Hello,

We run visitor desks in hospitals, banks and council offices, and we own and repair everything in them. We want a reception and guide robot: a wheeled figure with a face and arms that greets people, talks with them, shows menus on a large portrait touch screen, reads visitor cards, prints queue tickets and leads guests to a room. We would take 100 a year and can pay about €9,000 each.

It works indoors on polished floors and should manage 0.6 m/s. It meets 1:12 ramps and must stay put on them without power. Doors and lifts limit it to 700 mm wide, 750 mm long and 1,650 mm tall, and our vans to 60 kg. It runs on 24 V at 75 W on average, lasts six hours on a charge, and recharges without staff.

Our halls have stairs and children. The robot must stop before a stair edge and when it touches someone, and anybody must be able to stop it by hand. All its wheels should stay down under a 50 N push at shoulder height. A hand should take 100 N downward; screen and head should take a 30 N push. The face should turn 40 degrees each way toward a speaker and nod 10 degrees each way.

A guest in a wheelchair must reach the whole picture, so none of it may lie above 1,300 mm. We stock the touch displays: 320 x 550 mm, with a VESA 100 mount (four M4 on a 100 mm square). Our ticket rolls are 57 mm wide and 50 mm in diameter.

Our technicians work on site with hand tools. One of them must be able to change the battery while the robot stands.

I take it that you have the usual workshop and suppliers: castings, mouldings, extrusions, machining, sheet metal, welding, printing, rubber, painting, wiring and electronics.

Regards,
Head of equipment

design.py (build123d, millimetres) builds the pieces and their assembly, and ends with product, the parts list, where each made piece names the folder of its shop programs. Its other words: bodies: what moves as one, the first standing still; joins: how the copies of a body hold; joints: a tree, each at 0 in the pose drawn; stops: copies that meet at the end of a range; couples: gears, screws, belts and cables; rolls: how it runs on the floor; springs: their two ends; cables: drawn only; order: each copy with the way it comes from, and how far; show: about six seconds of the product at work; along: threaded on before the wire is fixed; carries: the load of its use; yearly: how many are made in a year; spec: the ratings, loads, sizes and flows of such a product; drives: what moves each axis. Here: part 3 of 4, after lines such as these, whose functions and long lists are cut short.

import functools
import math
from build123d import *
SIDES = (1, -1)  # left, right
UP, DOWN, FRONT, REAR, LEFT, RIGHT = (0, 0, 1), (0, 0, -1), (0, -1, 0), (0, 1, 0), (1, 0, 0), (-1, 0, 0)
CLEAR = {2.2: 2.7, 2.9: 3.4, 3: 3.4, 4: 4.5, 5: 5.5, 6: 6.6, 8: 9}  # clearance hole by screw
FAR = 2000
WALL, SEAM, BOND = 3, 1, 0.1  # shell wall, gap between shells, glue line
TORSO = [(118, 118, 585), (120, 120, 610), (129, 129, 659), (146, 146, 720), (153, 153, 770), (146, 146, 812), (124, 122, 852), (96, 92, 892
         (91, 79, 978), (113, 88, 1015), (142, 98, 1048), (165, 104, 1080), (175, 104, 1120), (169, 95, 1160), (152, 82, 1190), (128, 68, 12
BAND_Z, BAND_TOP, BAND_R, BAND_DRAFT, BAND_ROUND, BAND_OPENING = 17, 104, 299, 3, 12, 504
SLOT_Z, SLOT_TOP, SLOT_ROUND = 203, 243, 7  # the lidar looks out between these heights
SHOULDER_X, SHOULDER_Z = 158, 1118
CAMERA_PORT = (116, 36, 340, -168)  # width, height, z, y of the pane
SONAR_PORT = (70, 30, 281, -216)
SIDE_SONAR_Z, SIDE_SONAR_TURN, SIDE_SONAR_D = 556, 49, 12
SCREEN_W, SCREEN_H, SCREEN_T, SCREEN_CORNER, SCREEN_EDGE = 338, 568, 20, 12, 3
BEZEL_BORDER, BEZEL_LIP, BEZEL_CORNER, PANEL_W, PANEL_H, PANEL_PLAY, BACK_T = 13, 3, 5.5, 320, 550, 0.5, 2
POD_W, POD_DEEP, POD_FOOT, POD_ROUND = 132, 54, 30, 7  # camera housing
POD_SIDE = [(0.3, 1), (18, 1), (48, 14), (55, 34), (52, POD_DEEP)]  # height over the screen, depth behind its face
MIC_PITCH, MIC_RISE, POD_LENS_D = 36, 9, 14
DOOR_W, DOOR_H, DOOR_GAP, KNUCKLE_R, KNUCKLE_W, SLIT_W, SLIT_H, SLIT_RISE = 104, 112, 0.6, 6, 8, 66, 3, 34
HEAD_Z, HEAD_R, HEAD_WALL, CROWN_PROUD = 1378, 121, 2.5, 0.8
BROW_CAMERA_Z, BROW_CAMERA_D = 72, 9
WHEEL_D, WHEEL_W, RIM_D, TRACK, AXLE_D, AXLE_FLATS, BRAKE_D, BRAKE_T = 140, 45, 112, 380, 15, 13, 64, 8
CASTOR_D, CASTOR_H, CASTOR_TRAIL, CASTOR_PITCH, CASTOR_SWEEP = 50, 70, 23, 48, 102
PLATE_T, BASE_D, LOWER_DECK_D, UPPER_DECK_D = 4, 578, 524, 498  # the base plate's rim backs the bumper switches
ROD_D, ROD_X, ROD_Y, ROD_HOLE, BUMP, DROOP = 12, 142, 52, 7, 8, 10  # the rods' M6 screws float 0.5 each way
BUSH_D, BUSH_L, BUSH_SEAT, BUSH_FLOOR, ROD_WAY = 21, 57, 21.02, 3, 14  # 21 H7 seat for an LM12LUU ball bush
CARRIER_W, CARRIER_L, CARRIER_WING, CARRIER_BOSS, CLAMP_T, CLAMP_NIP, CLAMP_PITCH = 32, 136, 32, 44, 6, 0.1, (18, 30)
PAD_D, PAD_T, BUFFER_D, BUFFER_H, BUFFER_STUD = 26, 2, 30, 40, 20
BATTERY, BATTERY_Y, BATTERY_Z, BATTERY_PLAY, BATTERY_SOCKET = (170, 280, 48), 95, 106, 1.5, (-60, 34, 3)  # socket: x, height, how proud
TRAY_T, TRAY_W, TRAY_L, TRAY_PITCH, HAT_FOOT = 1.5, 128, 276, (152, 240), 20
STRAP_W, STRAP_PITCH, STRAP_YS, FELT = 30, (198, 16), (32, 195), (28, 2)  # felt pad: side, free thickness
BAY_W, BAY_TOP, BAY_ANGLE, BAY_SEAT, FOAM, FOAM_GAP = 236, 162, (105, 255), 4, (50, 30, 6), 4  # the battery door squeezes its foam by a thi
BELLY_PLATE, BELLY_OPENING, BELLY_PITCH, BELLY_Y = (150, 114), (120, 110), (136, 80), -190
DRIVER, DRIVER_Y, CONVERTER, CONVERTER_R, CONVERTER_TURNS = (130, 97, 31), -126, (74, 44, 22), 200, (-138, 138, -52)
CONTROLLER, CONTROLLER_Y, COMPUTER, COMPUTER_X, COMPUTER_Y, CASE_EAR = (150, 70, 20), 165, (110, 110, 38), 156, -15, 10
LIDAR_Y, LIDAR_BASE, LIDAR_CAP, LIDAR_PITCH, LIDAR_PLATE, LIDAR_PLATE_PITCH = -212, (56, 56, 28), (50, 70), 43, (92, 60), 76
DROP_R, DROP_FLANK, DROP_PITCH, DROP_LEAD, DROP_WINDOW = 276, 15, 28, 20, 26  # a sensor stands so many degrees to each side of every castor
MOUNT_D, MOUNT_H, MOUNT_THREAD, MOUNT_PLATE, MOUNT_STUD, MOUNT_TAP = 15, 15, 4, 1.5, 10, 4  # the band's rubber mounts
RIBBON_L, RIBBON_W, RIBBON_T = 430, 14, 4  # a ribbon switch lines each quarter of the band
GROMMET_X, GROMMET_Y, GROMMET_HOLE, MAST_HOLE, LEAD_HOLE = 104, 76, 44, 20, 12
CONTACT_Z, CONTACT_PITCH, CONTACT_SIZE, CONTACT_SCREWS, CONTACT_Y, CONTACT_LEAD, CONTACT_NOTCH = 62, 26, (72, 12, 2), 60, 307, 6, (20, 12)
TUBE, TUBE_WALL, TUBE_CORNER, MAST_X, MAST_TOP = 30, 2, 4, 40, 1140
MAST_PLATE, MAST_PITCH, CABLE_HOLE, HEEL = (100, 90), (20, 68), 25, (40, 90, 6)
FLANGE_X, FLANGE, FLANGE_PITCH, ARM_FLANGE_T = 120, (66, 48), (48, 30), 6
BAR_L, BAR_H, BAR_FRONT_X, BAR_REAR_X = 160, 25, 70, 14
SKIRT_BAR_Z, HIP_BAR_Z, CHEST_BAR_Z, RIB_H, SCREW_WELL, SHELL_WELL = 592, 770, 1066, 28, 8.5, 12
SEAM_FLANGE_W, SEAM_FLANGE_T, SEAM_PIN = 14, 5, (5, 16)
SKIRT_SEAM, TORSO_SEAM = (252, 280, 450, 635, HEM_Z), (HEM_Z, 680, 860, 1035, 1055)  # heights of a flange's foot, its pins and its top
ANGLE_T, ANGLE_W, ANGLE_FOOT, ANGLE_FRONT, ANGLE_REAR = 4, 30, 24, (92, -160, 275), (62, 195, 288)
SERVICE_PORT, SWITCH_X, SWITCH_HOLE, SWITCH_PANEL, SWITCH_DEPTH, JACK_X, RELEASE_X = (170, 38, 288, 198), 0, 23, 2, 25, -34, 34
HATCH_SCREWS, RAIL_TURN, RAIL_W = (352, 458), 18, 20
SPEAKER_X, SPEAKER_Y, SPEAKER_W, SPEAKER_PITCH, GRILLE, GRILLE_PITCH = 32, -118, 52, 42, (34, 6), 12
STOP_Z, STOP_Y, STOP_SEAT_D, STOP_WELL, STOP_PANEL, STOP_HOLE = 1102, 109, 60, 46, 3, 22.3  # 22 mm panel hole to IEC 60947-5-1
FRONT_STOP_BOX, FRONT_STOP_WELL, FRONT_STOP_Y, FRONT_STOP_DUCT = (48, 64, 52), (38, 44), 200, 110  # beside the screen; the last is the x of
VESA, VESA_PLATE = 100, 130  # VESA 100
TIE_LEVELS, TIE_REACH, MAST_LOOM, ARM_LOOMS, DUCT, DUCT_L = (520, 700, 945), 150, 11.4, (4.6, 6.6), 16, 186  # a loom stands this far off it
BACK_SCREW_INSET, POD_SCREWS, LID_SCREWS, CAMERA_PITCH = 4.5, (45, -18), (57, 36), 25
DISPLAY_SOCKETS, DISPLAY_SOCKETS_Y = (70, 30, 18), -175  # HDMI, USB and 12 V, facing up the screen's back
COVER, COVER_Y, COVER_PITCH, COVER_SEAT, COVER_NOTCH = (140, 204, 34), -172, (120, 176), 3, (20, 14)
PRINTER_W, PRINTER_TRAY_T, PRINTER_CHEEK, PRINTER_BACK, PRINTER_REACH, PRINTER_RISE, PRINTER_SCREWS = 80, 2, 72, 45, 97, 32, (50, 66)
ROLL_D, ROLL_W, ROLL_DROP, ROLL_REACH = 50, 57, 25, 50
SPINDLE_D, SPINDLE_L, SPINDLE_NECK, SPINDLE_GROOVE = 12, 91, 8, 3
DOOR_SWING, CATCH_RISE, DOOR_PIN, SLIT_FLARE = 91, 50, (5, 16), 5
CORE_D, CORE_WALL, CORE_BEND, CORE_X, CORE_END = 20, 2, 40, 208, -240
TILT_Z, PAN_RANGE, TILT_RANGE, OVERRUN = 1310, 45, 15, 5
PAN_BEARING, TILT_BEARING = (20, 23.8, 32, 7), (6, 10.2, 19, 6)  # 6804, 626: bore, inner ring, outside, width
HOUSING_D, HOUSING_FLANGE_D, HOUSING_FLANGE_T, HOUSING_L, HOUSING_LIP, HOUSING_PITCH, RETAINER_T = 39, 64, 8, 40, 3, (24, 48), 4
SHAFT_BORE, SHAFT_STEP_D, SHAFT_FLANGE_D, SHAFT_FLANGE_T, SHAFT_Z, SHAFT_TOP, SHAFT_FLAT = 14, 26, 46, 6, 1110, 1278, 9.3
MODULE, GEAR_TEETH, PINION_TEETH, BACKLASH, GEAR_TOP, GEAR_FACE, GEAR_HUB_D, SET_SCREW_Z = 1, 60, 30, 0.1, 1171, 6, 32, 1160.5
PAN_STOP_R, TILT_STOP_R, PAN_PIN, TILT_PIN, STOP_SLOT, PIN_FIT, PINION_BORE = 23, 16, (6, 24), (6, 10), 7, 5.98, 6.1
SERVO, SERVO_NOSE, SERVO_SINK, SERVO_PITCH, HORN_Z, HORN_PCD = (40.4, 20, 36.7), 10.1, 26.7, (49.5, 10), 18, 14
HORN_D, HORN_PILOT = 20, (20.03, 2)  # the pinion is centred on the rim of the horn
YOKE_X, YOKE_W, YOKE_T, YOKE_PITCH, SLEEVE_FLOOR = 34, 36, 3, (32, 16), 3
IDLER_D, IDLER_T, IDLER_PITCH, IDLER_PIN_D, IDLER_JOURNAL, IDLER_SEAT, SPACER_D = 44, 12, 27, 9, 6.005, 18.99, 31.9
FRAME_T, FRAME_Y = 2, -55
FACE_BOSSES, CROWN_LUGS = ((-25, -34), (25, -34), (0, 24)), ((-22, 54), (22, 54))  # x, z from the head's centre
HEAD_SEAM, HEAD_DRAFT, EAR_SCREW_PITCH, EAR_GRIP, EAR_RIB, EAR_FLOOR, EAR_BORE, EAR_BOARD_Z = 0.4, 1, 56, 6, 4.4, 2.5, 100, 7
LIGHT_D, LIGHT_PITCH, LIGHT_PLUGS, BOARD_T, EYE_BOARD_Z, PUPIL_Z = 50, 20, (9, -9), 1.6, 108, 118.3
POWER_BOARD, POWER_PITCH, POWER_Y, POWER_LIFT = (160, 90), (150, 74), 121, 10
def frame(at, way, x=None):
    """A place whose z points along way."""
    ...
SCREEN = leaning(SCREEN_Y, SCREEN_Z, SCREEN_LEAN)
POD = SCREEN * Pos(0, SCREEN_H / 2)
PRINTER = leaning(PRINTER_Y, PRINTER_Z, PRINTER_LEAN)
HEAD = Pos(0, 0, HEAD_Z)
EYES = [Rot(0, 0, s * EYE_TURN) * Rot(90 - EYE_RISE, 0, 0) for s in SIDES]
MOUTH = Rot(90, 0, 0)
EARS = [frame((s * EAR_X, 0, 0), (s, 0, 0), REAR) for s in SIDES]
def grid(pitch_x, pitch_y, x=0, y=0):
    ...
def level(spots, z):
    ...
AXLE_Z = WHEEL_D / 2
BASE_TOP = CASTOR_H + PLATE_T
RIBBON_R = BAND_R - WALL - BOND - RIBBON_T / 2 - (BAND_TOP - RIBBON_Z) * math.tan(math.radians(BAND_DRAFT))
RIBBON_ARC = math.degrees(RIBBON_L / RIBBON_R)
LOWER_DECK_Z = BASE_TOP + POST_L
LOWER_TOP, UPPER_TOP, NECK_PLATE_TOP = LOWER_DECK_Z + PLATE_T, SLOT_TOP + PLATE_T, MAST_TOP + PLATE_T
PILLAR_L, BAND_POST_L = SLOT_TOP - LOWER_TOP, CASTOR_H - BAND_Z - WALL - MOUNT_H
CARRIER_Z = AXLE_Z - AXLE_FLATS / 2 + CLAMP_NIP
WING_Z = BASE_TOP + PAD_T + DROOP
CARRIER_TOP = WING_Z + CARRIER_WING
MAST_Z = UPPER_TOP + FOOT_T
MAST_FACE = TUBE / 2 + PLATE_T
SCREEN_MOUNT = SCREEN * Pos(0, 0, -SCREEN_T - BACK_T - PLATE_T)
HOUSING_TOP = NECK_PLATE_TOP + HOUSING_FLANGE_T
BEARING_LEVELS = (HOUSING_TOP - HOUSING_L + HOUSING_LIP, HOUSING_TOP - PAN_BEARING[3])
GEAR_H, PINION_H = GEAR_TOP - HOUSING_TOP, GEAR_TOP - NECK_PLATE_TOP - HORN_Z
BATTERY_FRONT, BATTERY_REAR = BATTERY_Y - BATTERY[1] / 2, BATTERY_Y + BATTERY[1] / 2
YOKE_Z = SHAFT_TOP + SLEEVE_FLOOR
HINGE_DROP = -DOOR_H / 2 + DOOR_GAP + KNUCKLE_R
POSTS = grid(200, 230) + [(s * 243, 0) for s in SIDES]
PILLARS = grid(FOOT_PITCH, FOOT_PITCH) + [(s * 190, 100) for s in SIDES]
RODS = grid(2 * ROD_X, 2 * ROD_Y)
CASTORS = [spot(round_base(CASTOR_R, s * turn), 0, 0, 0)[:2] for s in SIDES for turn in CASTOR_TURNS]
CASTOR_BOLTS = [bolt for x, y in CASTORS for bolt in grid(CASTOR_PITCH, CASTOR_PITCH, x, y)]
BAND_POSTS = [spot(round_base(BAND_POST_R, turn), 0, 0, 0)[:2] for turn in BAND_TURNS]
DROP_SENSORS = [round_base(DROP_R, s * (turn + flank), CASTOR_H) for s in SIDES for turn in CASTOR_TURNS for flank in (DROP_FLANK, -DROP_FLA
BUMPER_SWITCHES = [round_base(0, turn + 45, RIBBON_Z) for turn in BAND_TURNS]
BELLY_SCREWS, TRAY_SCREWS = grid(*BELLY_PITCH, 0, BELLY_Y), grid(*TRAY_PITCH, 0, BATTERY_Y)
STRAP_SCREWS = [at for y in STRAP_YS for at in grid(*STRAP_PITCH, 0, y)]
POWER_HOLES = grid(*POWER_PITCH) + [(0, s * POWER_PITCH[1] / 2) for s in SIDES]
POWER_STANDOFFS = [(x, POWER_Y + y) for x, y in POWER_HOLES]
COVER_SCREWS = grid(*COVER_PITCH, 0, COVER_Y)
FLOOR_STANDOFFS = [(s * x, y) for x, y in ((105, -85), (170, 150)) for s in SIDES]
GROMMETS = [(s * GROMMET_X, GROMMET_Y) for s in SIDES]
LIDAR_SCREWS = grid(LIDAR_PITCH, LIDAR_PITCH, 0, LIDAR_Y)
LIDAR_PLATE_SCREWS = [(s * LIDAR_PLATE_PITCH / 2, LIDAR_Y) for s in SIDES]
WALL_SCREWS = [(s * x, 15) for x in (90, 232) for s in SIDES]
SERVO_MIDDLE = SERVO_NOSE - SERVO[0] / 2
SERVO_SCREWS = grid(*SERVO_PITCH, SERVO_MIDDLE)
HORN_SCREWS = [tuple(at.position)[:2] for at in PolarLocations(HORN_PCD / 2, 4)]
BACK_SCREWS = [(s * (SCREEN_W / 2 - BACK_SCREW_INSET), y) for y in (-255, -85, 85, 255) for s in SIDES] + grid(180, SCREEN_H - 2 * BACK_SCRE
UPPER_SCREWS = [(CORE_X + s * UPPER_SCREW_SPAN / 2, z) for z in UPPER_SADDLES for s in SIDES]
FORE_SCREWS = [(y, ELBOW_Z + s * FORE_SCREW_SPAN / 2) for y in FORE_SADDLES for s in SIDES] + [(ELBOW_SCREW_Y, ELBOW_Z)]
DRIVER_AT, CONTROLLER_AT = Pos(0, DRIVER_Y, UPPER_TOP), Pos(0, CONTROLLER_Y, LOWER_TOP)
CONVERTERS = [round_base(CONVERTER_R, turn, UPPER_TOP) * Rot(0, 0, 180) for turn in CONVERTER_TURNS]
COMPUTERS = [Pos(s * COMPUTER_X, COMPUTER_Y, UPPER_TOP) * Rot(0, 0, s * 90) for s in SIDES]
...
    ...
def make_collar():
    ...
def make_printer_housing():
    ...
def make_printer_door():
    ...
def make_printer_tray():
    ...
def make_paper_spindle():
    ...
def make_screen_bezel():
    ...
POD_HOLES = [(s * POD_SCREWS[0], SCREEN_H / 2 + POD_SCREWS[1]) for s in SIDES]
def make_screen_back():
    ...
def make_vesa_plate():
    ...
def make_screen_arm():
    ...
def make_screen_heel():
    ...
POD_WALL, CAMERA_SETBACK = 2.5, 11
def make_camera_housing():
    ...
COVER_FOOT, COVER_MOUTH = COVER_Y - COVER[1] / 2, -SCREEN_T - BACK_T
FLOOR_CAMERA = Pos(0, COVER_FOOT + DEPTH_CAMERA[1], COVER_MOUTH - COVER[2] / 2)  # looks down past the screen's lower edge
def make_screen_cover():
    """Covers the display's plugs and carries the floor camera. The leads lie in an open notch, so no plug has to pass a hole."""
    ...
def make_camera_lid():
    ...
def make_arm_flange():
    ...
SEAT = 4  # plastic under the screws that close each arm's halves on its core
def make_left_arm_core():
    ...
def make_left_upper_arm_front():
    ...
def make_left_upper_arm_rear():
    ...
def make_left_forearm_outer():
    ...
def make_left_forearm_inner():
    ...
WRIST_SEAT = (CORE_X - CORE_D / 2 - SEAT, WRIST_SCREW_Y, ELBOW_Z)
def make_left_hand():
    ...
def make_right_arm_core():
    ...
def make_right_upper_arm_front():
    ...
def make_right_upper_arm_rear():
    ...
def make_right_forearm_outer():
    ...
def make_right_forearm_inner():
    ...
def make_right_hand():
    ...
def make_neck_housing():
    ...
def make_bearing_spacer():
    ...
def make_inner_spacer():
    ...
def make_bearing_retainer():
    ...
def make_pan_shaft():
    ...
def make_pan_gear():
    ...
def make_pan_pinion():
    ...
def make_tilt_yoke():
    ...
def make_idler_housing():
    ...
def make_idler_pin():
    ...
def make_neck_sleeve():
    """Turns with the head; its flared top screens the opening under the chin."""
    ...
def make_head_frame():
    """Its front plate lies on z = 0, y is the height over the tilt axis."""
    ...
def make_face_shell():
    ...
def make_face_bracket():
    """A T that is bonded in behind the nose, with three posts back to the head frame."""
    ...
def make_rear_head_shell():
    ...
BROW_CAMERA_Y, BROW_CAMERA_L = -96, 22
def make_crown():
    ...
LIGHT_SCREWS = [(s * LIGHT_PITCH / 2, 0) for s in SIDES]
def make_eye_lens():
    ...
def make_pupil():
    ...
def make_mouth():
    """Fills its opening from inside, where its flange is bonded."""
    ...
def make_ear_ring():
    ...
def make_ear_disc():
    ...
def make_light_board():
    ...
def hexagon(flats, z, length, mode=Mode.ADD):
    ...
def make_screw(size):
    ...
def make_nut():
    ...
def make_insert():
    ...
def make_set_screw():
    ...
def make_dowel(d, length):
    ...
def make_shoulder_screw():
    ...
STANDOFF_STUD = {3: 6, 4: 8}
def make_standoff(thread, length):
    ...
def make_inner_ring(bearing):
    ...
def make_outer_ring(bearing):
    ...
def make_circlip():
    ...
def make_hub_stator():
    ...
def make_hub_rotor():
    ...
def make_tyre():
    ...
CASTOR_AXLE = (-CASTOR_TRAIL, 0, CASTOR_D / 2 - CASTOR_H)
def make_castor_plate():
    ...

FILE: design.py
def make_castor_fork():
    x, _, z = CASTOR_AXLE
    with BuildPart() as fork:
        with BuildSketch(Plane.XZ):
            Polygon((-20, -10), (x - 8, z), (x - 5, z - 7), (x + 5, z - 7), (20, -14), (20, -10), align=None)
        extrude(amount=14.5, both=True)
        add(slab(y=25, z=(-FAR, -12)), mode=Mode.SUBTRACT)
        bosses([(0, 0, -10)], UP, 40, 4)
        bores([(0, 0, 0)], DOWN, 8.2, 12)
        bosses([(x, -18, z)], REAR, 6, 36)
    return fork.part


def make_castor_wheel():
    with BuildPart() as wheel:
        with Locations(Pos(CASTOR_AXLE) * Rot(90, 0, 0)):
            Cylinder(CASTOR_D / 2, 20)
            fillet(wheel.edges().filter_by(GeomType.CIRCLE), 3)
            Cylinder(7.5, 24.6)
            Cylinder(3.1, 25, mode=Mode.SUBTRACT)
    return wheel.part


def make_buffer():
    with BuildPart() as buffer:
        turned((0, -BUFFER_STUD), (4, -BUFFER_STUD), (4, 0), (BUFFER_D / 2, 0), (BUFFER_D / 2, BUFFER_H), (0, BUFFER_H))
    return buffer.part


def make_mount_stud_plate():
    low = (Align.CENTER, Align.CENTER, Align.MIN)
    with BuildPart() as plate:
        Cylinder(MOUNT_D / 2 - 0.3, MOUNT_PLATE, align=low)
        with Locations((0, 0, -MOUNT_STUD)):
            Cylinder(MOUNT_THREAD / 2, MOUNT_STUD + 0.1, align=low)
        chamfer(plate.faces().sort_by(Axis.Z)[0].edges(), 0.12 * MOUNT_THREAD)
    return plate.part


def make_mount_rubber():
    with BuildPart() as rubber:
        with Locations((0, 0, MOUNT_H / 2)):
            Cylinder(MOUNT_D / 2, MOUNT_H - 2 * MOUNT_PLATE)
        with Locations((0, 0, MOUNT_H)):
            Cylinder(0.78 * MOUNT_THREAD + 0.02, 2 * MOUNT_TAP + 2.04, mode=Mode.SUBTRACT)
    return rubber.part


def make_mount_nut_plate():
    high = (Align.CENTER, Align.CENTER, Align.MAX)
    with BuildPart() as plate:
        with Locations((0, 0, MOUNT_H)):
            Cylinder(MOUNT_D / 2 - 0.3, MOUNT_PLATE, align=high)
            Cylinder(0.78 * MOUNT_THREAD, MOUNT_TAP + 1, align=high)
            Cylinder(MOUNT_THREAD / 2, MOUNT_TAP, align=high, mode=Mode.SUBTRACT)
    return plate.part


def make_bumper_switch():
    """A ribbon switch, drawn as it lies in the band."""
    with BuildPart() as switch:
        with BuildSketch(Plane.YZ.rotated((0, 0, -RIBBON_ARC / 2))):
            with Locations((RIBBON_R, 0)):
                RectangleRounded(RIBBON_T, RIBBON_W, 1, rotation=-BAND_DRAFT)
        revolve(axis=Axis.Z, revolution_arc=RIBBON_ARC)
    return switch.part


def make_grommet(hole):
    bore, waist, lip = hole / 2 - 3, hole / 2, 0.55 * hole
    with BuildPart() as grommet:
        turned((bore, -2), (lip, -2), (lip, 0), (waist, 0), (waist, PLATE_T), (lip, PLATE_T), (lip, PLATE_T + 2), (bore, PLATE_T + 2))
    return grommet.part


def make_cable_tie(loom, other=0):
    """Closed round a square tube and the cables on its +y and -y faces."""
    with BuildPart() as tie:
        with BuildSketch(Pos(0, (loom - other) / 2)):
            RectangleRounded(TUBE + 2.6, TUBE + loom + other + 2.6, 3.8)
            RectangleRounded(TUBE, TUBE + loom + other, 2.5, mode=Mode.SUBTRACT)
        extrude(amount=2.4, both=True)
        add(Pos(0, -TUBE / 2 - other) * slab(8, (-5.6, 0), 7.9))
    return tie.part


def make_cable_duct():
    with BuildPart() as duct:
        add(slab(DUCT, (-DUCT_L, 0), (-DUCT, 0)))
        add(slab(DUCT - 2, z=(1 - DUCT, -1)), mode=Mode.SUBTRACT)
    return duct.part


def make_foam():
    with BuildPart() as foam:
        add(slab(*FOAM[:2], (0, FOAM[2])))
    return foam.part


def make_battery_pad():
    """Felt, drawn as the battery squeezes it."""
    with BuildPart() as pad:
        add(slab(FELT[0], FELT[0], (0, BATTERY_PLAY)))
    return pad.part


def make_battery():
    x, z, proud = BATTERY_SOCKET
    with BuildPart() as battery:
        add(slab(*BATTERY[:2], (0, BATTERY[2])))
        fillet(battery.edges(), 4)
        add(Pos(x, BATTERY[1] / 2, z) * slab(16, (0, proud), 8))  # XT60 socket, just behind the door
    return battery.part


PLUG_H, PLUG_INSET = 6, 8


def make_case(size):
    """A flanged electronics case with cooling ribs and a row of keyed sockets along its top."""
    length, width, high = size
    with BuildPart() as case:
        add([slab(length, width, (0, high)), slab(length + 2 * CASE_EAR, 20, (0, 2))])
        add([slab((x, x + 4), (-width, width / 2 - 2 * PLUG_INSET), (high - 4, high)) for x in range(8 - length // 2, length // 2 - 8, 9)], mode=Mode.SUBTRACT)
        add(Pos(0, width / 2 - PLUG_INSET, high) * slab(length - 8, 10, (0, PLUG_H)))
        bores(level(ear_holes([Location()], size), 0), UP, CLEAR[4], 2)
    return case.part


def make_lidar():
    with BuildPart() as lidar:
        add(drilled_plate(*LIDAR_BASE))
        bosses([(0, 0, 0)], UP, *LIDAR_CAP)
        fillet(lidar.edges().sort_by(Axis.Z)[-1], 4)
        bores(level(grid(LIDAR_PITCH, LIDAR_PITCH), 0), UP, 3, 8)
    return lidar.part


def make_drop_sensor():
    with BuildPart() as sensor:
        add([slab(20, 14, (-13, 0)), slab(DROP_PITCH + 8, 8, (-2, 0))])
        bosses([(s * 5, 0, -13) for s in SIDES], DOWN, 6, 1)
        bores([(s * DROP_PITCH / 2, 0, 0) for s in SIDES], DOWN, CLEAR[3], 2)
    return sensor.part


def make_depth_camera():
    w, deep, h = DEPTH_CAMERA
    with BuildPart() as camera:
        add(port(w, h, 0, -deep, 0))
        bores([(s * DEPTH_CAMERA_PITCH / 2, 0, 0) for s in SIDES], FRONT, 3, 7)
        bores([(x, -deep, 0) for x in (-32, -12, 18, 32)], REAR, 9, 1)
    return camera.part


def make_front_sonar():
    with BuildPart() as sonar:
        add(drilled_plate(SONAR_SCREWS + 8, 20, BOARD_T, ([(s * SONAR_SCREWS / 2, 0) for s in SIDES], CLEAR[2.2])))
        bosses([(s * SONAR_EYES / 2, 0, 0) for s in SIDES], DOWN, SONAR_EYE_D, 10)
    return sonar.part


def make_side_sonar():
    r = SIDE_SONAR_D / 2 - 0.05
    with BuildPart() as sonar:
        turned((0, -16), (r + 2, -16), (r + 2, -3.5), (r, -3.5), (r, 0), (0, 0))
    return sonar.part


def make_loudspeaker():
    with BuildPart() as speaker:
        add(drilled_plate(SPEAKER_W, SPEAKER_W, 3, (grid(SPEAKER_PITCH, SPEAKER_PITCH), CLEAR[2.9])))
        turned((0, 3), (24, 3), (15, 17), (20, 17), (20, 30), (0, 30))
        add(Solid.make_cone(22, 7, 10), mode=Mode.SUBTRACT)
    return speaker.part


def make_display():
    with BuildPart() as display:
        with BuildSketch(Plane.XY.offset(-SCREEN_T)):
            RectangleRounded(PANEL_W, PANEL_H, BEZEL_CORNER)
        extrude(amount=SCREEN_T - BEZEL_LIP)
        bores(level(grid(VESA, VESA), -SCREEN_T), UP, 4, 8)
        bores(level(POD_HOLES + COVER_SCREWS, -SCREEN_T), UP, 3, 8)
        add(Pos(0, DISPLAY_SOCKETS_Y, -SCREEN_T) * slab(*DISPLAY_SOCKETS[:2], (0, -DISPLAY_SOCKETS[2])))
    return display.part


def make_chest_camera():
    with BuildPart() as camera:
        add(drilled_plate(CAMERA_PITCH + 8, 20, BOARD_T, ([(s * CAMERA_PITCH / 2, 0) for s in SIDES], CLEAR[2.2])))
        bosses([(0, 0, BOARD_T)], UP, POD_LENS_D, CAMERA_SETBACK - 0.3)
    return camera.part


def make_microphone_board():
    with BuildPart() as board:
        add(slab(3 * MIC_PITCH + 10, 10, (-BOARD_T, 0)))
        bosses([(k * MIC_PITCH, 0, 0) for k in (-1.5, -0.5, 0.5, 1.5)], UP, 4.4, 2)
    return board.part


def make_printer():
    with BuildPart() as printer:
        add([slab(PRINTER_W - 0.1, 32, (PRINTER_BACK, PRINTER_REACH)), slab(SLIT_W, 6, (PRINTER_REACH, PRINTER_REACH + 20))])
        add(slab(ROLL_W + 3, 1.5, (PRINTER_REACH, FAR)), mode=Mode.SUBTRACT)
        for s in SIDES:
            bores([(s * PRINTER_W / 2, 0, z) for z in PRINTER_SCREWS], (-s, 0, 0), 3, 8)
    return printer.part


def make_servo_case():
    with BuildPart() as case:
        add(Pos(SERVO_MIDDLE, 0) * slab(*SERVO[:2], (-SERVO_SINK, SERVO[2] - SERVO_SINK)))
        fillet(case.edges().filter_by(Axis.Z), 1.5)
        add(Pos(SERVO_MIDDLE, 0) * slab(SERVO_PITCH[0] + 6, SERVO[1] - 2, (0, 2.5)))
        bores(level(SERVO_SCREWS, 0), UP, CLEAR[3], 2.5)
        bosses([(0, 0, 10)], UP, 9, 2)
        bores([(0, 0, 4)], UP, 6, 8)
    return case.part


def make_servo_output():
    with BuildPart() as output:
        turned((0, 4.1), (2.95, 4.1), (2.95, HORN_Z - 4), (HORN_D / 2, HORN_Z - 4), (HORN_D / 2, HORN_Z), (0, HORN_Z))
        bores(level(HORN_SCREWS, HORN_Z), DOWN, 3, 4)
    return output.part


def make_stop_body():
    with BuildPart() as body:
        turned((0, -13), (11, -13), (11, 0), (14.75, 0), (14.75, 10), (13.75, 11), (9.15, 11), (9.15, 5), (0, 5))
    return body.part


def make_stop_head():
    with BuildPart() as head:
        bosses([(0, 0, 20)], UP, 40, 19)
        fillet(head.edges().sort_by(Axis.Z)[-1], 9.5)
        bosses([(0, 0, 10)], UP, 18, 10)
    return head.part


STOP_NUT_Z = -2


def make_stop_nut():
    with BuildPart() as nut:
        add(Pos(0, 0, STOP_NUT_Z - 6) * sleeve(29, 22, 6))
        bores([at.position for at in PolarLocations(14.5, 12)], DOWN, 2.9, 10)
    return nut.part


def make_stop_contacts():
    with BuildPart() as contacts:
        add([slab(29.5, 29.5, (-19, -13)), slab(20, 38, (-47, -19))])
    return contacts.part


def make_main_switch():
    r = SWITCH_HOLE / 2
    with BuildPart() as switch:
        turned((0, -17), (r - 0.3, -17), (r + 0.7, -SWITCH_PANEL - 0.1), (r - 0.1, -SWITCH_PANEL - 0.1), (r - 0.1, 0), (r + 1.5, 0), (r + 1, 2.2), (0, 2.2))
        add([Pos(0, s * 3.5) * slab(6.3, 0.8, (-SWITCH_DEPTH, 0)) for s in SIDES])
        add(Rot(10, 0, 0) * rod((0, 0, 0), UP, 19.2, 4))
    return switch.part


def make_jack():
    with BuildPart() as jack:
        turned((0, -13), (3.25, -13), (3.25, -8), (4, -8), (4, 0), (5, 0), (5, 2), (2.8, 2), (2.8, -7), (1, -7), (1, 1), (0, 1))
    return jack.part


def make_jack_nut():
    with BuildPart() as nut:
        hexagon(13, 0, 4)
        bores([(0, 0, 0)], UP, 8, 4)
    return nut.part


# ---------------------------------------------------------------- screws: size, and the place of each

def facing(spots, way):
    return [frame(at, way) for at in spots]


def within(places, inner):
    return [at * each for at in places for each in inner]


def pair(x, y, z):
    return [(s * x, y, z) for s in SIDES]


DEPTH_CAMERA_AT = Pos(0, CAMERA_PORT[3] + WALL + DEPTH_CAMERA[1], CAMERA_PORT[2])
SONAR_AT = frame((0, SONAR_PORT[3] + 8, SONAR_PORT[2]), REAR, RIGHT)
CHEST_CAMERA_AT = POD * POD_LENS * Pos(0, 0, -CAMERA_SETBACK - BOARD_T)
MICROPHONES_AT = POD * Pos(0, MIC_RISE, -POD_SIDE[0][1] - POD_WALL)
PANEL_FACE, PANEL_Z = SERVICE_PORT[3], SERVICE_PORT[2]
SHEET_SCREW, ARM_SCREW, BOARD_SCREW = "TAPPING 2.9x9.5", "TAPPING 2.9x13", "TAPPING 2.2x6.5"

# Every machine screw in metal, and the set screw, goes in with medium threadlocker; the nuts have nylon rings.
SCREWS = {
    "Castor screw": ("ISO4762 M6x16", facing(level(CASTOR_BOLTS, CASTOR_H - 2), DOWN)),
    "Drop sensor screw": ("ISO4762 M3x6", facing(level(DROP_SCREWS, CASTOR_H - 2), DOWN)),
    "Post foot screw": ("ISO4762 M6x16", facing(level(POSTS, CASTOR_H), DOWN)),
    "Post top screw": ("ISO4762 M6x16", facing(level(POSTS, LOWER_TOP), UP)),
    "Rod foot screw": ("ISO4762 M6x16", facing(level(RODS, CASTOR_H), DOWN)),
    "Rod top screw": ("ISO4762 M6x16", facing(level(RODS, LOWER_TOP), UP)),
    "Axle screw": ("ISO4762 M5x16", facing([at for s in SIDES for at in level(grid(*CLAMP_PITCH, s * ROD_X), AXLE_Z - AXLE_FLATS / 2 - CLAMP_T)], DOWN)),
    "Tray screw": ("ISO4762 M4x6", facing(level(TRAY_SCREWS, BASE_TOP + TRAY_T), UP)),
    "Strap screw": ("ISO4762 M4x6", facing(level(STRAP_SCREWS, BASE_TOP + TRAY_T), UP)),
    "Bay angle screw": ("ISO4762 M4x8", facing(level(BAY_ANGLE_SCREWS, BASE_TOP + ANGLE_T), UP)),
    "Battery door screw": ("ISO4762 M4x8", facing(BAY_SCREWS, REAR)),
    "Belly screw": ("ISO4762 M4x8", facing(level(BELLY_SCREWS, CASTOR_H - PLATE_T), DOWN)),
    "Band post screw": ("ISO4762 M4x12", facing(level(BAND_POSTS, BASE_TOP), UP)),
    "Case screw": ("ISO4762 M4x6", facing(level(CASE_SCREWS, UPPER_TOP + 2), UP)),
    "Controller screw": ("ISO4762 M4x6", facing(level(ear_holes([CONTROLLER_AT], CONTROLLER), LOWER_TOP + 2), UP)),
    "Computer screw": ("ISO4762 M4x6", facing(level(ear_holes(COMPUTERS, COMPUTER), UPPER_TOP + 2), UP)),
    "Lidar screw": ("ISO4762 M3x10", facing(level(LIDAR_SCREWS, LOWER_DECK_Z - PLATE_T), DOWN)),
    "Lidar plate screw": ("ISO4762 M4x8", facing(level(LIDAR_PLATE_SCREWS, LOWER_DECK_Z - PLATE_T), DOWN)),
    "Pillar screw": ("ISO4762 M8x20", facing(level(PILLARS, LOWER_DECK_Z), DOWN)),
    "Deck screw": ("ISO4762 M8x20", facing(level(PILLARS[4:], UPPER_TOP), UP)),
    "Mast screw": ("ISO4762 M8x25", facing(level(PILLARS[:4], MAST_Z), UP)),
    "Band screw": ("ISO7380 M4x6", facing(level(BAND_POSTS, BAND_Z), DOWN)),
    "Floor screw": ("ISO7380 M4x10", facing(level(FLOOR_STANDOFFS, SLOT_Z), UP)),
    "Contact screw": (SHEET_SCREW, within(CONTACTS, facing(pair(CONTACT_SCREWS / 2, 0, CONTACT_SIZE[2]), UP))),
    "Slot wall screw": ("ISO4762 M4x6", facing(level(WALL_SCREWS, SLOT_TOP - TRAY_T), DOWN)),
    "Angle screw": ("ISO4762 M4x8", facing(level(ANGLE_SCREWS, UPPER_TOP + ANGLE_T), UP)),
    "Power board screw": ("ISO4762 M3x6", within([POWER], facing(level(POWER_HOLES, BOARD_T), UP))),
    "Printer tray screw": ("ISO4762 M6x16", within(MAST_PLATES[1:], facing(level(grid(*MAST_PITCH), PRINTER_TRAY_T), UP))),
    "Printer screw": ("ISO4762 M3x6", within(MAST_PLATES[1:], [frame((s * (PRINTER_W / 2 + PRINTER_TRAY_T), PRINTER_RISE, z), (s, 0, 0)) for s in SIDES for z in PRINTER_SCREWS])),
    "Depth camera screw": ("ISO4762 M3x8", within([DEPTH_CAMERA_AT, SCREEN * FLOOR_CAMERA], facing(pair(DEPTH_CAMERA_PITCH / 2, WALL, 0), REAR))),
    "Sonar screw": (BOARD_SCREW, within([SONAR_AT], facing(pair(SONAR_SCREWS / 2, 0, BOARD_T), UP))),
    "Front skirt screw": ("ISO4762 M4x10", facing(pair(ANGLE_FRONT[0], ANGLE_FRONT[1] + ANGLE_T, ANGLE_FRONT[2]) + pair(BAR_FRONT_X, MAST_FACE, SKIRT_BAR_Z), REAR)),
    "Front torso screw": ("ISO4762 M4x10", facing(pair(BAR_FRONT_X, MAST_FACE, HIP_BAR_Z) + pair(BAR_FRONT_X, MAST_FACE, CHEST_BAR_Z), REAR)),
    "Rear skirt screw": ("ISO4762 M4x8", facing(pair(ANGLE_REAR[0], PANEL_FACE, PANEL_Z) + screw_wells(SKIRT_BAR_Z), REAR)),

    "Rear torso screw": ("ISO4762 M4x8", facing(screw_wells(HIP_BAR_Z, CHEST_BAR_Z), REAR)),
    "Hatch screw": ("ISO7380 M4x10", within(HATCH_SEATS, [Pos(0, 0, -0.5)])),
    "Speaker screw": (SHEET_SCREW, within(SPEAKERS, facing(level(grid(SPEAKER_PITCH, SPEAKER_PITCH), 3), UP))),
    "Screen back screw": (SHEET_SCREW, within([SCREEN], facing(level(BACK_SCREWS, -SCREEN_T - BACK_T), DOWN))),
    "Screen cover screw": ("ISO4762 M3x10", within([SCREEN], facing(level(COVER_SCREWS, COVER_MOUTH - COVER_SEAT), DOWN))),
    "VESA screw": ("ISO4762 M4x12", within([SCREEN_MOUNT], facing(level(grid(VESA, VESA), 0), DOWN))),
    "Screen arm screw": ("ISO4762 M6x10", within(MAST_PLATES[:1], facing(level(grid(*MAST_PITCH), -PLATE_T), DOWN))),
    "Camera screw": (BOARD_SCREW, within([CHEST_CAMERA_AT], facing(pair(CAMERA_PITCH / 2, 0, 0), DOWN))),
    "Camera housing screw": ("ISO4762 M3x10", within([SCREEN], facing(level(POD_HOLES, -SCREEN_T - BACK_T - POD_WALL), DOWN))),
    "Camera lid screw": (SHEET_SCREW, within([POD], facing(pair(*LID_SCREWS, -POD_DEEP - BACK_T), DOWN))),
    "Front stop lid screw": (SHEET_SCREW, within([FRONT_STOP], facing(level(FRONT_STOP_SCREWS, -FRONT_STOP_BOX[2] - BACK_T), DOWN))),
    "Shoulder screw": ("ISO4762 M6x10", [frame((s * (FLANGE_X - PLATE_T), y, z), (-s, 0, 0)) for s in SIDES for y, z in grid(*FLANGE_PITCH, 0, SHOULDER_Z)]),
    "Upper arm screw": (ARM_SCREW, facing([(s * x, SEAT, z) for s in SIDES for x, z in UPPER_SCREWS], REAR)),
    "Forearm screw": (ARM_SCREW, [frame((s * (CORE_X - SEAT), y, z), (-s, 0, 0)) for s in SIDES for y, z in FORE_SCREWS]),
    "Wrist screw": (SHEET_SCREW, [frame(at, (-at[0], 0, 0)) for at in pair(*WRIST_SEAT)]),
    "Neck housing screw": ("ISO4762 M4x16", facing(level(grid(*HOUSING_PITCH), MAST_TOP), DOWN)),
    "Pan servo screw": ("ISO4762 M3x6", within([PAN_SERVO], facing(level(SERVO_SCREWS, 2.5), UP))),
    "Tilt servo screw": ("ISO4762 M3x6", within([TILT_SERVO], facing(level(SERVO_SCREWS, 2.5), UP))),
    "Pinion screw": ("ISO4762 M3x12", within([PAN_SERVO], facing(level(HORN_SCREWS, HORN_Z + PINION_H), UP))),
    "Collar screw": ("ISO4762 M4x10", facing(level(COLLAR_LEGS, MAST_TOP), DOWN)),
    "Yoke screw": ("ISO4762 M4x12", facing(level(grid(*YOKE_PITCH), YOKE_Z + YOKE_T), UP)),
    "Idler housing screw": ("ISO4762 M3x16", within([IDLER], facing([(0, s * IDLER_PITCH / 2, IDLER_T) for s in SIDES], UP))),
    "Horn screw": ("ISO4762 M3x6", within([TILT_SERVO], facing(level(HORN_SCREWS, HORN_Z + FRAME_T), UP))),
    "Idler screw": ("ISO4762 M3x8", [IDLER * Pos(0, 0, HORN_Z + FRAME_T)]),
    "Face screw": (SHEET_SCREW, facing([(x, FRAME_Y + FRAME_T, HEAD_Z + z) for x, z in FACE_BOSSES], REAR)),
    "Crown screw": (SHEET_SCREW, facing([(x, FRAME_Y + FRAME_T, HEAD_Z + z) for x, z in CROWN_LUGS], REAR)),
    "Eye board screw": (BOARD_SCREW, within(LIGHTS[:2], facing(level(LIGHT_SCREWS, 0), DOWN))),
    "Ear board screw": (BOARD_SCREW, within(LIGHTS[2:], facing(level(LIGHT_SCREWS, BOARD_T), UP))),
    "Ear screw": ("TAPPING 2.2x9.5", within(within([HEAD], EARS), facing(level(grid(EAR_SCREW_PITCH, EAR_SCREW_PITCH), EAR_FLOOR), UP))),
}
BAR_LEVELS = (SKIRT_BAR_Z, HIP_BAR_Z, CHEST_BAR_Z)
INSERTS = facing(pair(*ANGLE_FRONT) + [at for z in BAR_LEVELS for at in pair(BAR_FRONT_X, TUBE / 2, z)], REAR) + within(HATCH_SEATS, [Pos(0, 0, -WALL - 0.3)])
INSERT_HOSTS = 2 * ["Sensor housing-1"] + 2 * ["Front skirt rib-1"] + 2 * ["Speaker rib-1"] + 2 * ["Front chest rib-1"] + 2 * ["Hatch rail-1"] + 2 * ["Hatch rail-2"] + 4 * ["Collar-1"]
INSERTS += facing(level(COLLAR_LEGS, NECK_PLATE_TOP), DOWN)
SEAM_FLANGES = [frame((0, (s + way) * SEAM_FLANGE_T / 2, 0), (0, -s, 0), (s, 0, 0)) for way in (-1, 1) for s in SIDES]  # the front pair, then the rear
BAND_MOUNTS = facing(level(BAND_POSTS, BAND_Z + WALL + MOUNT_H), DOWN)
BATTERY_PADS = within([Pos(0, y, BATTERY_Z) for y in STRAP_YS], [frame((0, 0, BATTERY[2] + BATTERY_PLAY), DOWN, REAR)]
                      + [frame((s * (BATTERY[0] / 2 + BATTERY_PLAY), 0, BATTERY[2] / 2), (-s, 0, 0), REAR) for s in SIDES])
SEAM_PINS = facing([(s * x, -SEAM_FLANGE_T, z) for seam in ((SKIRT_SIDE, SKIRT_SEAM), (TORSO, TORSO_SEAM)) for s in SIDES for x, z in seam_pins(*seam)], REAR)
HUBS = [frame((s * TRACK / 2, 0, AXLE_Z), (s, 0, 0), UP) for s in SIDES]
CASTOR_PLACES = [Pos(x, y, CASTOR_H) * Rot(0, 0, -90) for x, y in CASTORS]


def copies(places, piece):
    return [(at if isinstance(at, Location) else Pos(at)) * piece for at in places]


def screws(name):
    size, places = SCREWS[name]
    return copies(places, make_screw(size))


if __name__ == "__main__":
    assembly = Compound(children=[
        Pos(0, 0, CASTOR_H) * make_base_plate(),  # Base plate-1
        Pos(0, 0, LOWER_DECK_Z) * make_lower_deck(),  # Lower deck-1
        Pos(0, 0, SLOT_TOP) * make_upper_deck(),  # Upper deck-1
        *copies(level(POSTS, BASE_TOP), make_deck_post()),  # Deck post
        *copies(level(PILLARS, LOWER_TOP), make_pillar()),  # Pillar
        *copies(level(RODS, BASE_TOP), make_guide_rod()),  # Guide rod
        *copies([Pos(at) * Rot(0, 0, 90) for at in pair(ROD_X, 0, CARRIER_Z)], make_wheel_carrier()),  # Wheel carrier
        *copies(pair(ROD_X, 0, AXLE_Z - AXLE_FLATS / 2 - CLAMP_T), make_axle_clamp()),  # Axle clamp
        *copies(level(RODS, WING_Z + BUSH_FLOOR), sleeve(BUSH_D - 0.01, ROD_D + 0.04, BUSH_L, 0.5)),  # Bush
        *copies(level(RODS, CARRIER_TOP), make_wheel_spring()),  # Wheel spring
        *copies(level(RODS, BASE_TOP), make_rebound_pad()),  # Rebound pad
        *copies(pair(ROD_X, 0, CARRIER_TOP), make_buffer()),  # Bump buffer
        *copies(HUBS, make_hub_stator()),  # Hub motor stator
        *copies(HUBS, make_hub_rotor()),  # Hub motor rotor
        *copies(HUBS, make_tyre()),  # Tyre
        *copies(CASTOR_PLACES, make_castor_plate()),  # Castor plate
        *copies(CASTOR_PLACES, make_castor_fork()),  # Castor fork
        *copies(CASTOR_PLACES, make_castor_wheel()),  # Castor wheel
        *copies(level(CASTOR_BOLTS, BASE_TOP) + within(MAST_PLATES[1:], facing(level(grid(*MAST_PITCH), -PLATE_T), DOWN)), make_nut()),  # Lock nut
        *copies(DROP_SENSORS, make_drop_sensor()),  # Drop sensor
        *copies(BUMPER_SWITCHES, make_bumper_switch()),  # Bumper switch
        Pos(0, BELLY_Y, CASTOR_H - PLATE_T) * make_belly_plate(),  # Belly plate-1
        Pos(0, BATTERY_Y, BASE_TOP) * make_battery_tray(),  # Battery tray-1
        Pos(0, BATTERY_Y, BATTERY_Z) * make_battery(),  # Battery-1
        *copies([(0, y, BASE_TOP) for y in STRAP_YS], make_battery_strap()),  # Battery strap
        *copies(BATTERY_PADS, make_battery_pad()),  # Battery pad
        Location() * make_battery_door(),  # Battery door-1
        frame((0, BATTERY_REAR + FOAM_GAP, BATTERY_Z + BATTERY[2] / 2), FRONT, LEFT) * make_foam(),  # Door foam-1
        DRIVER_AT * make_case(DRIVER),  # Wheel driver-1
        CONVERTERS[0] * make_case(CONVERTER),  # Converter 12 V-1
        CONVERTERS[1] * make_case(CONVERTER),  # Converter 5 V-1
        CONVERTERS[2] * make_case(CONVERTER),  # Servo converter-1
        CONTROLLER_AT * make_case(CONTROLLER),  # Base controller-1
        COMPUTERS[0] * make_case(COMPUTER),  # Navigation computer-1
        COMPUTERS[1] * make_case(COMPUTER),  # Interface computer-1
        Pos(0, LIDAR_Y, LOWER_DECK_Z - PLATE_T) * make_lidar_plate(),  # Lidar plate-1
        Pos(0, LIDAR_Y, LOWER_DECK_Z) * make_lidar(),  # Lidar-1
        *copies(level(GROMMETS, LOWER_DECK_Z) + level(GROMMETS, SLOT_TOP), make_grommet(GROMMET_HOLE)),  # Grommet
        MAST_PLATES[1] * Pos(0, 0, -PLATE_T) * make_grommet(MAST_HOLE),  # Mast grommet-1
        *copies(within(DROP_SENSORS, [Pos(0, -DROP_LEAD)]), make_grommet(LEAD_HOLE)),  # Lead grommet
        *copies([at for z in TIE_LEVELS for at in pair(MAST_X, 0, z)], make_cable_tie(MAST_LOOM)),  # Mast cable tie
        MAST_PLATES[0] * Pos(0, 0, TIE_REACH) * make_cable_tie(*ARM_LOOMS),  # Arm cable tie-1
        *copies([POD * Pos(0, -POD_FOOT - SEAM, -SCREEN_T - BACK_T), SCREEN * Pos(FRONT_STOP_DUCT, FRONT_STOP_Y - 16, -SCREEN_T - BACK_T)], make_cable_duct()),  # Cable duct
        POWER * make_power_board(),  # Power board-1
        *copies(level(POWER_STANDOFFS, UPPER_TOP), make_standoff(3, POWER_LIFT)),  # Board standoff
        *copies(level(BAND_POSTS, CASTOR_H - BAND_POST_L), make_band_post()),  # Band post
        *copies(BAND_MOUNTS, make_mount_stud_plate()),  # Band mount stud plate
        *copies(BAND_MOUNTS, make_mount_rubber()),  # Band mount rubber
        *copies(BAND_MOUNTS, make_mount_nut_plate()),  # Band mount nut plate
        *copies(level(FLOOR_STANDOFFS, LOWER_TOP), make_standoff(4, SLOT_Z - WALL - LOWER_TOP)),  # Floor standoff
        Location() * make_bumper_band(),  # Bumper band-1
        Location() * make_contact_block(),  # Contact block-1
        *copies(CONTACTS, make_charge_contact()),  # Charge contact
        Location() * make_lower_shell(),  # Lower shell-1
        frame((0, SEAM, SLOT_TOP), DOWN, FRONT) * make_slot_wall(),  # Slot wall-1
        *copies(ANGLES + BAY_ANGLES, make_skirt_angle()),  # Skirt angle
        Pos(0, 0, UPPER_TOP) * make_mast_foot(),  # Mast foot-1
        *copies(pair(MAST_X, 0, MAST_Z), make_mast_tube()),  # Mast tube
        *copies(within(MAST_PLATES, [Pos(0, 0, -PLATE_T)]), make_mast_plate()),  # Mast plate
        *copies([frame((0, TUBE / 2, z), REAR, RIGHT) for z in BAR_LEVELS], make_cross_bar()),  # Cross bar
        *copies([frame((s * (MAST_X + TUBE / 2), 0, SHOULDER_Z), (s, 0, 0), REAR) for s in SIDES], make_shoulder_stub()),  # Shoulder stub
        *copies([frame((s * (FLANGE_X - PLATE_T), 0, SHOULDER_Z), (s, 0, 0), REAR) for s in SIDES], make_shoulder_flange()),  # Shoulder flange
        Pos(0, 0, MAST_TOP) * make_neck_plate(),  # Neck plate-1
        Location() * make_front_skirt(),  # Front skirt-1
        Location() * make_rear_skirt(),  # Rear skirt-1
        Location() * make_front_torso(),  # Front torso-1
        Location() * make_rear_torso(),  # Rear torso-1
        *copies(SEAM_FLANGES, make_skirt_flange()),  # Skirt flange
        *copies(SEAM_FLANGES, make_torso_flange()),  # Torso flange
        *copies(SEAM_PINS, make_dowel(*SEAM_PIN)),  # Seam pin
        Location() * make_front_skirt_rib(),  # Front skirt rib-1
        Location() * make_speaker_rib(),  # Speaker rib-1
        Location() * make_front_chest_rib(),  # Front chest rib-1
        Location() * make_rear_skirt_rib(),  # Rear skirt rib-1
        Location() * make_rear_hip_rib(),  # Rear hip rib-1
        Location() * make_rear_chest_rib(),  # Rear chest rib-1
        *copies(INSERTS, make_insert()),  # Insert
        Location() * make_sensor_housing(),  # Sensor housing-1
        frame((0, CAMERA_PORT[3], CAMERA_PORT[2]), FRONT, LEFT) * make_camera_pane(),  # Camera pane-1
        frame((0, SONAR_PORT[3], SONAR_PORT[2]), FRONT, LEFT) * make_sonar_pane(),  # Sonar pane-1
        DEPTH_CAMERA_AT * make_depth_camera(),  # Depth camera-1
        SCREEN * FLOOR_CAMERA * make_depth_camera(),  # Floor camera-1
        SONAR_AT * make_front_sonar(),  # Front sonar-1
        *copies(SIDE_SONARS, make_side_sonar()),  # Side sonar
        *copies(REAR_SENSORS[:2], make_side_sonar()),  # Rear sonar
        REAR_SENSORS[2] * make_side_sonar(),  # Dock receiver-1
        Location() * make_switch_panel(),  # Switch panel-1
        *copies([Rot(0, 0, s * RAIL_TURN) for s in SIDES], make_hatch_rail()),  # Hatch rail
        Location() * make_hatch(),  # Hatch-1
        frame((SWITCH_X, PANEL_FACE, PANEL_Z), REAR, RIGHT) * make_main_switch(),  # Main switch-1
        frame((RELEASE_X, PANEL_FACE, PANEL_Z), REAR, RIGHT) * make_main_switch(),  # Brake release switch-1
        frame((JACK_X, PANEL_FACE, PANEL_Z), REAR) * make_jack(),  # Charging socket-1
        frame((JACK_X, PANEL_FACE - WALL, PANEL_Z), FRONT) * make_jack_nut(),  # Socket nut-1
        Location() * make_stop_seat(),  # Stop seat-1
        FRONT_STOP * make_front_stop_box(),  # Front stop box-1
        FRONT_STOP * Pos(0, 0, -FRONT_STOP_BOX[2] - BACK_T) * make_front_stop_lid(),  # Front stop lid-1
        *copies(STOPS, make_stop_body()),  # Stop button body
        *copies(STOPS, make_stop_head()),  # Stop button head
        *copies(within(STOPS, [Pos(0, 0, -STOP_PANEL - STOP_NUT_Z)]), make_stop_nut()),  # Stop button nut
        *copies(STOPS, make_stop_contacts()),  # Stop button contacts
        *copies(SPEAKERS, make_loudspeaker()),  # Loudspeaker
        PRINTER * make_printer_housing(),  # Printer housing-1
        PRINTER * make_printer_door(),  # Printer door-1
        *copies([PRINTER * frame((s * (DOOR_W / 2 - DOOR_GAP - KNUCKLE_W), HINGE_DROP, -KNUCKLE_R), (s, 0, 0)) for s in SIDES], make_dowel(*DOOR_PIN)),  # Door pin
        *copies([PRINTER * Pos(0, CATCH_RISE, z) for z in (-8, -5)], make_dowel(6, 3)),  # Magnet
        PRINTER * Pos(0, -8, -WALL - 5) * drilled_plate(60, 40, 5),  # Card reader-1
        MAST_PLATES[1] * make_printer_tray(),  # Printer tray-1
        MAST_PLATES[1] * Pos(0, PRINTER_RISE) * make_printer(),  # Ticket printer-1
        MAST_PLATES[1] * frame((0, -ROLL_DROP, ROLL_REACH), LEFT) * make_paper_spindle(),  # Paper spindle-1
        MAST_PLATES[1] * frame((-ROLL_W / 2, -ROLL_DROP - 0.25, ROLL_REACH), LEFT) * sleeve(ROLL_D, SPINDLE_D + 0.5, ROLL_W),  # Paper roll-1
        SCREEN * make_screen_bezel(),  # Screen bezel-1
        SCREEN * make_display(),  # Touch display-1
        SCREEN * Pos(0, 0, -SCREEN_T - BACK_T) * make_screen_back(),  # Screen back-1
        SCREEN * make_screen_cover(),  # Screen cover-1
        SCREEN_MOUNT * make_vesa_plate(),  # VESA plate-1
        MAST_PLATES[0] * Pos(0, 0, HEEL[2]) * make_screen_arm(),  # Screen arm-1
        MAST_PLATES[0] * make_screen_heel(),  # Screen heel-1
        POD * make_camera_housing(),  # Camera housing-1
        POD * Pos(0, 0, -POD_DEEP - BACK_T) * make_camera_lid(),  # Camera lid-1
        CHEST_CAMERA_AT * make_chest_camera(),  # Chest camera-1
        MICROPHONES_AT * make_microphone_board(),  # Microphone array-1
        *copies([frame((s * FLANGE_X, 0, SHOULDER_Z), (s, 0, 0), REAR) for s in SIDES], make_arm_flange()),  # Arm flange
        Location() * make_left_arm_core(),  # Left arm core-1
        Location() * make_left_upper_arm_front(),  # Left upper arm front-1
        Location() * make_left_upper_arm_rear(),  # Left upper arm rear-1
        Location() * make_left_forearm_outer(),  # Left forearm outer-1
        Location() * make_left_forearm_inner(),  # Left forearm inner-1
        Location() * make_left_hand(),  # Left hand-1
        Location() * make_right_arm_core(),  # Right arm core-1
        Location() * make_right_upper_arm_front(),  # Right upper arm front-1
        Location() * make_right_upper_arm_rear(),  # Right upper arm rear-1
        Location() * make_right_forearm_outer(),  # Right forearm outer-1
        Location() * make_right_forearm_inner(),  # Right forearm inner-1
        Location() * make_right_hand(),  # Right hand-1
        Location() * make_collar(),  # Collar-1
        Pos(0, 0, HOUSING_TOP) * make_neck_housing(),  # Neck housing-1
        *copies([(0, 0, z) for z in BEARING_LEVELS], make_outer_ring(PAN_BEARING)),  # Pan bearing outer ring
        *copies([(0, 0, z) for z in BEARING_LEVELS], make_inner_ring(PAN_BEARING)),  # Pan bearing inner ring
        Pos(0, 0, BEARING_LEVELS[0] + PAN_BEARING[3]) * make_bearing_spacer(),  # Bearing spacer-1
        Pos(0, 0, BEARING_LEVELS[0] + PAN_BEARING[3]) * make_inner_spacer(),  # Inner spacer-1
        Pos(0, 0, HOUSING_TOP) * make_bearing_retainer(),  # Bearing retainer-1
        Pos(0, -PAN_STOP_R, NECK_PLATE_TOP) * make_dowel(*PAN_PIN),  # Pan stop pin-1
        Pos(0, 0, SHAFT_Z) * make_pan_shaft(),  # Pan shaft-1
        Pos(0, 0, BEARING_LEVELS[0] - 1.25) * make_circlip(),  # Circlip-1
        Pos(0, 0, HOUSING_TOP) * make_pan_gear(),  # Pan gear-1
        frame((SHAFT_FLAT + 6, 0, SET_SCREW_Z), LEFT) * make_set_screw(),  # Set screw-1
        PAN_SERVO * Pos(0, 0, HORN_Z) * make_pan_pinion(),  # Pan pinion-1
        *copies([PAN_SERVO, TILT_SERVO], make_servo_case()),  # Servo case
        *copies([PAN_SERVO, TILT_SERVO], make_servo_output()),  # Servo output
        Location() * make_neck_sleeve(),  # Neck sleeve-1
        Pos(0, 0, YOKE_Z) * make_tilt_yoke(),  # Tilt yoke-1
        IDLER * make_idler_housing(),  # Idler housing-1
        IDLER * Pos(0, 0, IDLER_T - TILT_BEARING[3]) * make_outer_ring(TILT_BEARING),  # Tilt bearing outer ring-1
        IDLER * Pos(0, 0, IDLER_T - TILT_BEARING[3]) * make_inner_ring(TILT_BEARING),  # Tilt bearing inner ring-1
        IDLER * Pos(0, 0, IDLER_T - TILT_BEARING[3]) * make_idler_pin(),  # Idler pin-1
        IDLER * Pos(TILT_STOP_R, 0, IDLER_T) * make_shoulder_screw(),  # Tilt stop pin-1
        frame((0, FRAME_Y, TILT_Z), REAR, RIGHT) * make_head_frame(),  # Head frame-1
        HEAD * make_face_shell(),  # Face shell-1
        HEAD * make_face_bracket(),  # Face bracket-1
        HEAD * make_rear_head_shell(),  # Rear head shell-1
        HEAD * make_crown(),  # Crown-1
        HEAD * frame((0, BROW_CAMERA_Y, BROW_CAMERA_Z), REAR) * make_dowel(BROW_CAMERA_D, BROW_CAMERA_L),  # Brow camera-1
        HEAD * MOUTH * make_mouth(),  # Mouth-1
        *copies(within([HEAD], EYES), make_eye_lens()),  # Eye lens
        *copies([HEAD * eye * Pos(0, 0, PUPIL_Z) for eye in EYES], make_pupil()),  # Pupil
        *copies(within([HEAD], EARS), make_ear_ring()),  # Ear ring
        *copies(within([HEAD], EARS), make_ear_disc()),  # Ear disc
        *copies(LIGHTS, make_light_board()),  # Light board
        *screws("Castor screw"),  # Castor screw
        *screws("Drop sensor screw"),  # Drop sensor screw
        *screws("Post foot screw"),  # Post foot screw
        *screws("Post top screw"),  # Post top screw
        *screws("Rod foot screw"),  # Rod foot screw
        *screws("Rod top screw"),  # Rod top screw
        *screws("Axle screw"),  # Axle screw
        *screws("Tray screw"),  # Tray screw
        *screws("Strap screw"),  # Strap screw
        *screws("Bay angle screw"),  # Bay angle screw
        *screws("Battery door screw"),  # Battery door screw
        *screws("Belly screw"),  # Belly screw
        *screws("Band post screw"),  # Band post screw
        *screws("Lidar plate screw"),  # Lidar plate screw
        *screws("Case screw"),  # Case screw
        *screws("Controller screw"),  # Controller screw
        *screws("Computer screw"),  # Computer screw
        *screws("Lidar screw"),  # Lidar screw
        *screws("Pillar screw"),  # Pillar screw
        *screws("Deck screw"),  # Deck screw
        *screws("Mast screw"),  # Mast screw
        *screws("Band screw"),  # Band screw
        *screws("Floor screw"),  # Floor screw
        *screws("Contact screw"),  # Contact screw
        *screws("Slot wall screw"),  # Slot wall screw
        *screws("Angle screw"),  # Angle screw
        *screws("Power board screw"),  # Power board screw
        *screws("Printer tray screw"),  # Printer tray screw
        *screws("Printer screw"),  # Printer screw
        *screws("Depth camera screw"),  # Depth camera screw
        *screws("Sonar screw"),  # Sonar screw
        *screws("Front skirt screw"),  # Front skirt screw
        *screws("Front torso screw"),  # Front torso screw
        *screws("Rear skirt screw"),  # Rear skirt screw
        *screws("Rear torso screw"),  # Rear torso screw
        *screws("Hatch screw"),  # Hatch screw
        *screws("Speaker screw"),  # Speaker screw
        *screws("Screen back screw"),  # Screen back screw
        *screws("Screen cover screw"),  # Screen cover screw
        *screws("VESA screw"),  # VESA screw
        *screws("Screen arm screw"),  # Screen arm screw
        *screws("Camera screw"),  # Camera screw
        *screws("Camera housing screw"),  # Camera housing screw
        *screws("Camera lid screw"),  # Camera lid screw
        *screws("Front stop lid screw"),  # Front stop lid screw
        *screws("Shoulder screw"),  # Shoulder screw
        *screws("Upper arm screw"),  # Upper arm screw
        *screws("Forearm screw"),  # Forearm screw
        *screws("Wrist screw"),  # Wrist screw
        *screws("Neck housing screw"),  # Neck housing screw
        *screws("Pan servo screw"),  # Pan servo screw
        *screws("Tilt servo screw"),  # Tilt servo screw
        *screws("Pinion screw"),  # Pinion screw
        *screws("Collar screw"),  # Collar screw
        *screws("Yoke screw"),  # Yoke screw
        *screws("Idler housing screw"),  # Idler housing screw
        *screws("Horn screw"),  # Horn screw
        *screws("Idler screw"),  # Idler screw
        *screws("Face screw"),  # Face screw
        *screws("Crown screw"),  # Crown screw
        *screws("Eye board screw"),  # Eye board screw
        *screws("Ear board screw"),  # Ear board screw
        *screws("Ear screw"),  # Ear screw
    ])


# ---------------------------------------------------------------- pieces

WHITE, BLUE, POWDER = "#f4f5f7 paint", "#3566cc paint", "dark grey paint"
STEEL, STAINLESS, SHEET_ALLOY, BAR_ALLOY = "mild steel S235", "stainless steel 303", "aluminium 5052-H32", "aluminium 6061-T6"
BRASS, ACETAL, NYLON, SHAFTING = "brass C360", "acetal (POM)", "PA12", "hardened shaft steel"
HANDS = ("Left", "Right")

MADE = {
    (STEEL, POWDER): ["Mast foot", "Mast tube", "Mast plate", "Cross bar", "Shoulder stub", "Shoulder flange", "Neck plate", "VESA plate", "Screen arm", "Screen heel"],
    (STEEL, "zinc steel"): ["Base plate", "Belly plate", "Tilt yoke", "Axle clamp", "Battery tray", "Battery strap", "Skirt angle", "Bearing retainer", "Arm flange", "Left arm core", "Right arm core"],
    (SHEET_ALLOY, "aluminium"): ["Lower deck", "Upper deck", "Printer tray", "Lidar plate", "Head frame"],
    (SHEET_ALLOY, WHITE): ["Slot wall", "Screen back"],
    (BAR_ALLOY, "aluminium"): ["Deck post", "Band post", "Pillar", "Wheel carrier", "Neck housing", "Bearing spacer", "Inner spacer", "Pan shaft", "Pan gear", "Idler housing"],
    (STAINLESS, "stainless steel"): ["Idler pin"],
    (SHAFTING, "ground steel"): ["Guide rod"],
    ("spring steel", "steel"): ["Wheel spring"],
    ("rubber NR", "black rubber"): ["Rebound pad"],
    ("copper", "nickel"): ["Charge contact"],
    (BRASS, "brass"): ["Pan pinion"],
    (ACETAL, "white plastic"): ["Paper spindle"],
    ("acrylic", "black plastic"): ["Camera pane", "Sonar pane", "Pupil"],
    ("FR4", "green plastic"): ["Power board", "Light board"],
    (NYLON, "#aeeef5 plastic"): ["Eye lens"],
    (NYLON, "#f5a6b8 plastic"): ["Mouth"],
    (NYLON, "#f4f5f7 plastic"): ["Ear disc", "Face bracket", "Hatch rail"],
    (NYLON, BLUE): ["Crown", "Ear ring", *[f"{hand} forearm outer" for hand in HANDS]],
    (NYLON, WHITE): ["Sensor housing", "Switch panel", "Hatch", "Printer housing", "Printer door", "Camera housing", "Collar", "Neck sleeve",
                     *[f"{hand} {part}" for hand in HANDS for part in ("upper arm front", "upper arm rear", "forearm inner", "hand")]],
    ("ABS", "grey plastic"): ["Front skirt rib", "Speaker rib", "Front chest rib", "Rear skirt rib", "Rear hip rib", "Rear chest rib", "Contact block", "Skirt flange", "Torso flange"],
    ("ABS", "yellow plastic"): ["Stop seat", "Front stop box", "Front stop lid"],
    ("ABS", BLUE): ["Bumper band", "Front torso", "Rear torso"],
    ("ABS", WHITE): ["Lower shell", "Battery door", "Front skirt", "Rear skirt", "Screen bezel", "Screen cover", "Camera lid", "Face shell", "Rear head shell"],
}
THREAD_PITCH = {3: 0.5, 4: 0.7, 5: 0.8, 8: 1.25, 22: 1.5}


def threads(d, spots, way, depth, male=False):
    return [{"male": male, "d": d, "pitch": THREAD_PITCH[d], "from": at, "to": tuple(Vector(at) + Vector(way) * depth)} for at in spots]


def unit(name, material, finish, grams, tapped=None):
    return {"bought": name, "material": material, "finish": finish, "grams": grams, **({"threads": tapped} if tapped else {})}


def standoff(d, length, grams):
    stud = STANDOFF_STUD[d]
    return unit(f"male-female hexagon standoff M{d} x {length} + {stud}, brass", "brass", "brass", grams, threads(d, [(0, 0, 0)], DOWN, stud, True) + threads(d, [(0, 0, length)], DOWN, stud))
